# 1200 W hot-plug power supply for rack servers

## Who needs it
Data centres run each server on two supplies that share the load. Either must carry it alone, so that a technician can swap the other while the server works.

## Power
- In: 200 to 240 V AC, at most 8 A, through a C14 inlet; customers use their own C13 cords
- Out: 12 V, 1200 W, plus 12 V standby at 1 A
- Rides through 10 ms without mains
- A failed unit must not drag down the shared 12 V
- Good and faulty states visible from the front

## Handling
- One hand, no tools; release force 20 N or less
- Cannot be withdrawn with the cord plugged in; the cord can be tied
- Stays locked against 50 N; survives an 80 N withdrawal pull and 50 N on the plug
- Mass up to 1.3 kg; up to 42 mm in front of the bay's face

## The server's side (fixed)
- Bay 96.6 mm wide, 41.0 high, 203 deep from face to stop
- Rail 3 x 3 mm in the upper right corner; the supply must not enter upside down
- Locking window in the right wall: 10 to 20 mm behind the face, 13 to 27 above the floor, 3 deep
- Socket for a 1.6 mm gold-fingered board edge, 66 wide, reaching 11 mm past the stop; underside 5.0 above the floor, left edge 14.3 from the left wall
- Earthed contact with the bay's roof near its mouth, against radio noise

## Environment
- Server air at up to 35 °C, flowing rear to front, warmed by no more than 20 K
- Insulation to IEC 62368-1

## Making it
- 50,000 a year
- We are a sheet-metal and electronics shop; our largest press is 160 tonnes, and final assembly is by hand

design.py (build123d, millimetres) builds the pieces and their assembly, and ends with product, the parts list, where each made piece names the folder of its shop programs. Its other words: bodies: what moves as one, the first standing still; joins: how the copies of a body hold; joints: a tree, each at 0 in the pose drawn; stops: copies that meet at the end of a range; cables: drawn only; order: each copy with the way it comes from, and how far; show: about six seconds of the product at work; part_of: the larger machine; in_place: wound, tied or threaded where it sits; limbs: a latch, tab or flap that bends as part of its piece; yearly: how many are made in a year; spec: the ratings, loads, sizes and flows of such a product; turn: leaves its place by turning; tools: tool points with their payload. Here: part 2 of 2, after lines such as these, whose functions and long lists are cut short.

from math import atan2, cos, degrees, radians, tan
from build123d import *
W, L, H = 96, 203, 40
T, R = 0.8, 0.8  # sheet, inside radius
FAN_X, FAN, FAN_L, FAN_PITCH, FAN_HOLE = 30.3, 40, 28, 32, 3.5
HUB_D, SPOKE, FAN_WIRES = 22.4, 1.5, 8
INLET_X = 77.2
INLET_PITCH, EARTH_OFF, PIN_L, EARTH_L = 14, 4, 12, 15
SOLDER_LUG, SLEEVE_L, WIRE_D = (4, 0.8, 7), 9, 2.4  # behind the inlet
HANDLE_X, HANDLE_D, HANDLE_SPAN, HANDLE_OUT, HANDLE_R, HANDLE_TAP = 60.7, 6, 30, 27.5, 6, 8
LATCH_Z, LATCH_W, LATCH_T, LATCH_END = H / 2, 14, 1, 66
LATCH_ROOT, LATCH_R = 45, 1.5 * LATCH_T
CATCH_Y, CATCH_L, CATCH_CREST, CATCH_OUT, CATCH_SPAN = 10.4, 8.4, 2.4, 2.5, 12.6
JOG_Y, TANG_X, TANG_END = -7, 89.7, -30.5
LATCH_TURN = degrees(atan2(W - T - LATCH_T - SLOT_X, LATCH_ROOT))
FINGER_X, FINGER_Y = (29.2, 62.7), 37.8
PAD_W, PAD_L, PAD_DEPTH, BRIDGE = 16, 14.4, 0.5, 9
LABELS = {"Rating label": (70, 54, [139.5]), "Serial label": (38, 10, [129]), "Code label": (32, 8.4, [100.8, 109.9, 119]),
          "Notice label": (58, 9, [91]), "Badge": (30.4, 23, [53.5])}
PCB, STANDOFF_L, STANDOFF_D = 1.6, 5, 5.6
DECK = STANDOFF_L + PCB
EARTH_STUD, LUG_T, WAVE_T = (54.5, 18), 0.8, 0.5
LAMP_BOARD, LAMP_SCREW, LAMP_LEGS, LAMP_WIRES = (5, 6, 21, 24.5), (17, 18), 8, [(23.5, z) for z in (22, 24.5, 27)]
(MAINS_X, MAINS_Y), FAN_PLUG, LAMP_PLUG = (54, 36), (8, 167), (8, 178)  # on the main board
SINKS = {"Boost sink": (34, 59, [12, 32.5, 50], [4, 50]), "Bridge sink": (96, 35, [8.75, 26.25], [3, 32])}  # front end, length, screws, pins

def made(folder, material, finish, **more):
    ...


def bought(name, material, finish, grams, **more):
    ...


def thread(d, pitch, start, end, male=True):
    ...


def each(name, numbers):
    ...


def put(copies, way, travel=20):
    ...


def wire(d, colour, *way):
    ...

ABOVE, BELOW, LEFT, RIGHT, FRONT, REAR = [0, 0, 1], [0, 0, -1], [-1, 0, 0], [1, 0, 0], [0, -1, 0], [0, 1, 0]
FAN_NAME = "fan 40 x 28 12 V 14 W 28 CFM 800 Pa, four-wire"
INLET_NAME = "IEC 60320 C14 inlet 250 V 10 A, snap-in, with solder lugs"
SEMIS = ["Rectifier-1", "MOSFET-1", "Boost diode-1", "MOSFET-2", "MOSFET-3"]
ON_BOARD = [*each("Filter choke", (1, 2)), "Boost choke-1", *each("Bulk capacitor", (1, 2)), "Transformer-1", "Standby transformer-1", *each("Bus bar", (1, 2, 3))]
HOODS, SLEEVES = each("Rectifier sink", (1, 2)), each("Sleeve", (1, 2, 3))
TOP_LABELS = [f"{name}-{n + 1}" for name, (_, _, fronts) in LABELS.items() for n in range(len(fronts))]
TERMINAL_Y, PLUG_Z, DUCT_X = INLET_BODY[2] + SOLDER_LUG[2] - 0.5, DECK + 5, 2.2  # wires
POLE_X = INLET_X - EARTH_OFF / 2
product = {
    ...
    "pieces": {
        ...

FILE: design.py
        **{name: made(name.lower().replace(" ", "_"), "PET", "white plastic") for name in [*LABELS, "Hub label"]},
        "Cord strap": bought("hook-and-loop cable tie 9.5 x 180", "fabric", "black fabric", 2),
        "Fan": bought(FAN_NAME, "PBT-GF30 V0", "black plastic", 36),
        "Fan rotor": bought(FAN_NAME, "PBT-GF30 V0", "black plastic", 16),
        "Inlet": bought(INLET_NAME, "PA6-GF30 V0", "black plastic", 7),
        "Inlet pin": bought(INLET_NAME, "brass C260", "nickel", 1),

        "Earth pin": bought(INLET_NAME, "brass C260", "nickel", 1),
        "Sleeve": bought("heat-shrink sleeve 4.8 x 9, flame-retardant, as shrunk", "polyolefin V0", "black plastic", 0.1),
        "Card header": bought("right-angle pin header 2.54, 20 places, 17 pins", "brass C260", "black plastic", 2),
        "Fault lamp": bought("LED amber 3 mm 20 mA, legs formed", "epoxy", "#c8801a plastic", 0.2),
        "Power lamp": bought("LED green 3 mm 20 mA, legs formed", "epoxy", "#2e9a55 plastic", 0.2),
        "Filter choke": bought("common-mode choke 2 x 3 mH 10 A, 2 W", "copper", "copper", 26),
        "Boost choke": bought("boost choke 400 uH 10 A, powder toroid, 6 W", "copper", "copper", 62),
        "Bulk capacitor": bought("snap-in electrolytic capacitor 330 uF 450 V 105 C, 1.7 A ripple, 30 x 30", "aluminium", "black plastic", 33),
        "Transformer": bought("resonant transformer PQ35 16:1:1 with 12 uH in series and 55 uH magnetising, 12 W loss, "
                              "triple-insulated primary, core wrapped in tape for reinforced insulation", "ferrite", "yellow plastic", 135),
        "Standby transformer": bought("flyback transformer EE16, 12.5 V 1.2 A, with 15 V auxiliary winding, "
                                      "triple-insulated secondary, core wrapped in tape for reinforced insulation", "ferrite", "yellow plastic", 9),
        "Rectifier": bought("bridge rectifier GBU 800 V 15 A, 10 W", "epoxy", "black plastic", 4),
        "Boost diode": bought("silicon carbide diode TO-247 650 V 10 A, 5 W", "epoxy", "black plastic", 6),
        "MOSFET": bought("MOSFET TO-247 900 V 65 milliohm, 6 W", "epoxy", "black plastic", 6),
        "Solder pin": bought("solder pin 2 x 7, knurled to 2.2, tinned", "brass C260", "tin", 0.2),
        "Standoff": bought("swage standoff M3, as flared", "steel", "zinc steel", 0.6, set=True, threads=thread(3, 0.5, STANDOFF_L, 0, False)),
        "Earth lug": bought("ring terminal M3, 1.5 mm2", "copper", "tin", 0.6),
        "Toothed washer": bought("toothed washer DIN 6798 M3, as tightened", "spring steel", "zinc steel", 0.1),
        "Spring washer": {"bought": "DIN137 M3"},
        "Sink screw": {"bought": "ISO7045 M3x10"},
        "Rectifier screw": {"bought": "ISO7045 M3x8"},
        "Board screw": {"bought": "ISO7045 M3x6"},
        "Handle screw": bought("screw M3 x 6, thin countersunk cross head, locking patch", "steel", "zinc steel", 0.3, threads=thread(3, 0.5, -T, -6)),
        "Fan screw": bought("thread-forming screw 4 x 9, thin countersunk cross head", "steel", "nickel", 0.8, threads=thread(4, -1.4, -T, -9)),
        "Case screw": bought("screw M3 x 3, thin countersunk cross head, locking patch", "steel", "zinc steel", 0.2, threads=thread(3, 0.5, -T, -3)),
        "Rivet": bought("countersunk rivet 2 x 1.6, as set", "steel", "zinc steel", 0.1, set=True),
        "Latch rivet": bought("countersunk rivet 2 x 1.8, as set", "steel", "zinc steel", 0.1, set=True),
    },
    "bodies": {"case": ["Base-1"], "rotor": ["Fan rotor-1"]},
    "joins": [
        *[[copy, "Base-1", "stake"] for copy in each("Standoff", range(1, 9))],
        *[[copy, "Main board-1", "solder"] for copy in SEMIS + ON_BOARD + HOODS + each("Solder pin", range(1, 5)) + ["Card header-1"]],
        *[[f"Solder pin-{n + 1}", f"{list(SINKS)[n // 2]}-1", "press"] for n in range(4)],
        *[[copy, "Cover-1", "glue"] for copy in TOP_LABELS],
        *[[copy, "Cover-1", "snap"] for copy in ("Inlet-1", "Grounding spring-1", "Grounding spring-2")],
        *[[f"{rivet}-{n}", copy, "stake"] for rivet, copy in (("Rivet", "Cover-1"), ("Latch rivet", "Latch spring-1")) for n in (1, 2)],
        ["Card header-1", "Control card-1", "solder"], ["Fault lamp-1", "Lamp board-1", "solder"], ["Power lamp-1", "Lamp board-1", "solder"],
        *[[copy, "Main board-1", "glue"] for copy in ("Bulk capacitor-1", "Bulk capacitor-2", "Boost choke-1")],
        *[[copy, pin, "press"] for copy, pin in zip(SLEEVES, ("Inlet pin-1", "Inlet pin-2", "Earth pin-1"))],
        ["Hub label-1", "Base-1", "glue"], ["Liner-1", "Base-1", "glue"], ["Top liner-1", "Cover-1", "glue"],
        ["Latch grip-1", "Latch spring-1", "snap"],
        ["Cord strap-1", "Handle-1", "tie"],  # held by its own hooks and loops
    ],
    "joints": [{"name": "fan", "type": "hinge", "on": "case", "moves": "rotor", "at": [FAN_X, FAN_L / 2, H / 2], "axis": REAR}],
    "limbs": [{"name": "latch", "of": "Latch spring-1", "box": [[TANG_X - 2, TANG_END - 1, -LATCH_W], [W + CATCH_OUT + 1, LATCH_ROOT, LATCH_W]],
               "at": [W - T - LATCH_T / 2, LATCH_ROOT, 0], "axis": BELOW, "range": [0, round(LATCH_TURN, 1)], "with": ["Latch grip-1"]}],
    "stops": [{"joint": "latch", "at": round(LATCH_TURN, 1), "between": ["latch", "Cover-1"]}],
    "cables": [
        # mains and earth, 16 AWG, with slack to draw them out through the inlet's opening and solder them to its lugs
        wire(WIRE_D, "brown", ((POLE_X, TERMINAL_Y, (H + INLET_PITCH) / 2), REAR), ((71, 28.5, 29), LEFT), ((64, 20, 32), FRONT), ((59, 8, 33), LEFT),
             ((54, 18, 35), REAR), ((56.5, 31, 35), REAR), ((MAINS_X + 4, MAINS_Y, 27), BELOW)),
        wire(WIRE_D, "blue", ((POLE_X, TERMINAL_Y, (H - INLET_PITCH) / 2), REAR), ((71, 28.5, 14), LEFT), ((64, 20, 16), FRONT), ((59, 8, 19), LEFT),
             ((54, 18, 25), [0, 1, 0.6]), ((53, 31, 31.5), [-0.4, 1, 0]), ((MAINS_X - 4, MAINS_Y, 27), BELOW)),
        wire(WIRE_D, "green", ((POLE_X + EARTH_OFF, TERMINAL_Y, H / 2), REAR), ((84, 29.5, 22), RIGHT), ((88, 24, 20), FRONT), ((86, 20, 10), BELOW),
             ((76, 20, 4), LEFT), ((65, 21, 5), [-1, 0.5, 0]), ((58.5, 29, 8), LEFT), ((EARTH_STUD[0], EARTH_STUD[1] + 8, DECK - LUG_T + 1.5), FRONT)),
        # fan and lamps, past the mains side in the duct between the liner and the wall
        *[wire(1, colour, ((FAN_X - 8, T + 0.5, H / 2 + 3 + n), [-1, 0, 0.6]), ((FAN_X - 19, T + 0.5, H / 2 + FAN_WIRES + n), LEFT),
               ((5.5, 8, 32 + n), [-0.4, 1, 0]), ((3.3, 20, 30 + n), [0, 1, -0.4]), ((DUCT_X, 30, 26 + n), [0, 1, -0.4]), ((DUCT_X, 45, 21 + n), REAR),
               ((DUCT_X, 150, 21 + n), REAR), ((DUCT_X, 162 + pin, 26), ABOVE), ((5, 165 + pin, 29), RIGHT), ((FAN_PLUG[0], FAN_PLUG[1] + pin, PLUG_Z), BELOW))
          for n, (colour, pin) in enumerate((("blue", 3), ("yellow", 1), ("red", -1), ("black", -3)))],
        *[wire(1, colour, ((STANDOFF_L, *LAMP_WIRES[n]), LEFT), ((DUCT_X, 28, 21 + 2 * n), [0, 1, -0.5]), ((DUCT_X, 45, 17 + n), REAR),
               ((DUCT_X, 160, 17 + n), REAR), ((DUCT_X, 172 + 2 * n, 26), ABOVE), ((5, 174 + 2 * n, 29), RIGHT),
               ((LAMP_PLUG[0], LAMP_PLUG[1] + 2 * (n - 1), PLUG_Z), BELOW))
          for n, colour in enumerate(("red", "orange", "green"))],
    ],
    "spec": {
        "size": [251, W + CATCH_OUT, 42], "grams": 1080, "volts": 230, "watts": 1200,
        "mates": [["Inlet-1", "C14"], ["Base-1", "fan 40 seat"], ["Fan-1", "fan 40"]],
        "swap": {"pull": FRONT, "grip": "Handle-1", "release": "latch", "tools": False},
        "air": {"in": REAR, "watts": 100, "rise": 15},
        "amps": {"Bus bar-1": 60, "Bus bar-2": 35, "Bus bar-3": 35},  # the board's planes carry the rest of the 100 A
        "live": {**dict.fromkeys(["Rectifier-1", "Filter choke-1", "Filter choke-2", "Boost sink-1", "Bridge sink-1"], 230),
                 **dict.fromkeys(["Bulk capacitor-1", "Bulk capacitor-2", "Boost choke-1", "Transformer-1", "Standby transformer-1", *SEMIS[1:]], 400)},
        "loads": [{"on": "Handle-1", "newtons": 80, "way": FRONT, "at": [HANDLE_X, -HANDLE_OUT, H / 2]},
                  {"on": "Inlet-1", "newtons": 50, "way": FRONT, "at": [INLET_X, 0, H / 2]}, {"joint": "latch", "newtons": 50}],
    },

    "order": [
        {"put": ["Base-1"]},
        put("Handle-1", FRONT), put(each("Handle screw", (1, 2)), REAR),
        put(each("Standoff", range(1, 8)), ABOVE, 45), put("Standoff-8", RIGHT),
        {"group": "lamps", "steps": [{"put": ["Lamp board-1"]}, put("Fault lamp-1, Power lamp-1", LEFT)]},
        put("@lamps", REAR), put("Spring washer-8", RIGHT), put("Board screw-8", RIGHT),
        put("Liner-1", ABOVE, 45),
        {"group": "converter", "steps": [
            {"put": ["Main board-1"]},
            {"group": "boost", "steps": [{"put": ["Boost sink-1"]}, put(each("Solder pin", (1, 2)), BELOW), put("Thermal pad-1", LEFT),
                                         put(SEMIS[:3], LEFT), put(each("Spring washer", (9, 10, 11)), LEFT),
                                         put("Rectifier screw-1, Sink screw-1, Sink screw-2", LEFT)]},
            {"group": "bridge", "steps": [{"put": ["Bridge sink-1"]}, put(each("Solder pin", (3, 4)), BELOW), put("Short thermal pad-1", LEFT),
                                          put(SEMIS[3:], LEFT), put(each("Spring washer", (12, 13)), LEFT), put(each("Sink screw", (3, 4)), LEFT)]},
            {"group": "control", "steps": [{"put": ["Control card-1"]}, put("Card header-1", RIGHT)]},
            put("@boost", ABOVE, 40), put("@bridge", ABOVE, 40), put("@control", ABOVE, 40), put(ON_BOARD, ABOVE, 40), put(HOODS, ABOVE, 40)]},
        put("@converter", ABOVE, 45),
        put("Toothed washer-1", ABOVE, 40), put("Earth lug-1", ABOVE, 40),
        put(each("Spring washer", range(1, 8)), ABOVE, 40), put(each("Board screw", range(1, 8)), ABOVE, 40),
        put("Fan-1, Fan rotor-1", ABOVE, 45), put(each("Fan screw", range(1, 5)), FRONT),
        put("Rear vent-1", ABOVE, 45), put("Case screw-5", LEFT),
        {"group": "lid", "steps": [
            {"put": ["Cover-1"]},
            # each spring is hooked in at the front, swung down and pressed until its rear hook springs under the bridge
            *[{"put": [f"Grounding spring-{n}"], "turn": {"at": [x, FINGER_Y - BRIDGE / 2, H - PAD_DEPTH - T], "axis": RIGHT, "angle": 90}, "path": [[0, 0, 20]]}
              for n, x in enumerate(FINGER_X, 1)],
            {"put": ["Latch spring-1"], "path": [[-CATCH_OUT - T - 0.2, 0, 0], [0, -LATCH_END - 5, 0]]},
            put(each("Rivet", (1, 2)) + each("Latch rivet", (1, 2)), RIGHT), put("Top liner-1", BELOW, 45)]},
        put("@lid", ABOVE, 45),
        put(each("Case screw", range(1, 5)), LEFT), put(each("Case screw", range(6, 10)), RIGHT), put("Case screw-10", FRONT), put("Case screw-11", BELOW),
        {"group": "inlet", "steps": [{"put": ["Inlet-1", "Inlet pin-1", "Inlet pin-2", "Earth pin-1"]}, put(SLEEVES, REAR)]},
        put("@inlet", FRONT, 60), put("Latch grip-1", FRONT, 25), put(TOP_LABELS, ABOVE), put("Hub label-1", FRONT),
        {"put": ["Cord strap-1"], "in_place": "wound"},
    ],
    "show": [{"light": True, "seconds": 0.5}, {"move": {"fan": 2160}, "seconds": 3, "steady": True}, {"light": False, "seconds": 0.5},
             {"move": {"latch": round(LATCH_TURN, 1)}, "seconds": 1.2}, {"move": {"latch": 0}, "seconds": 0.8}],
}
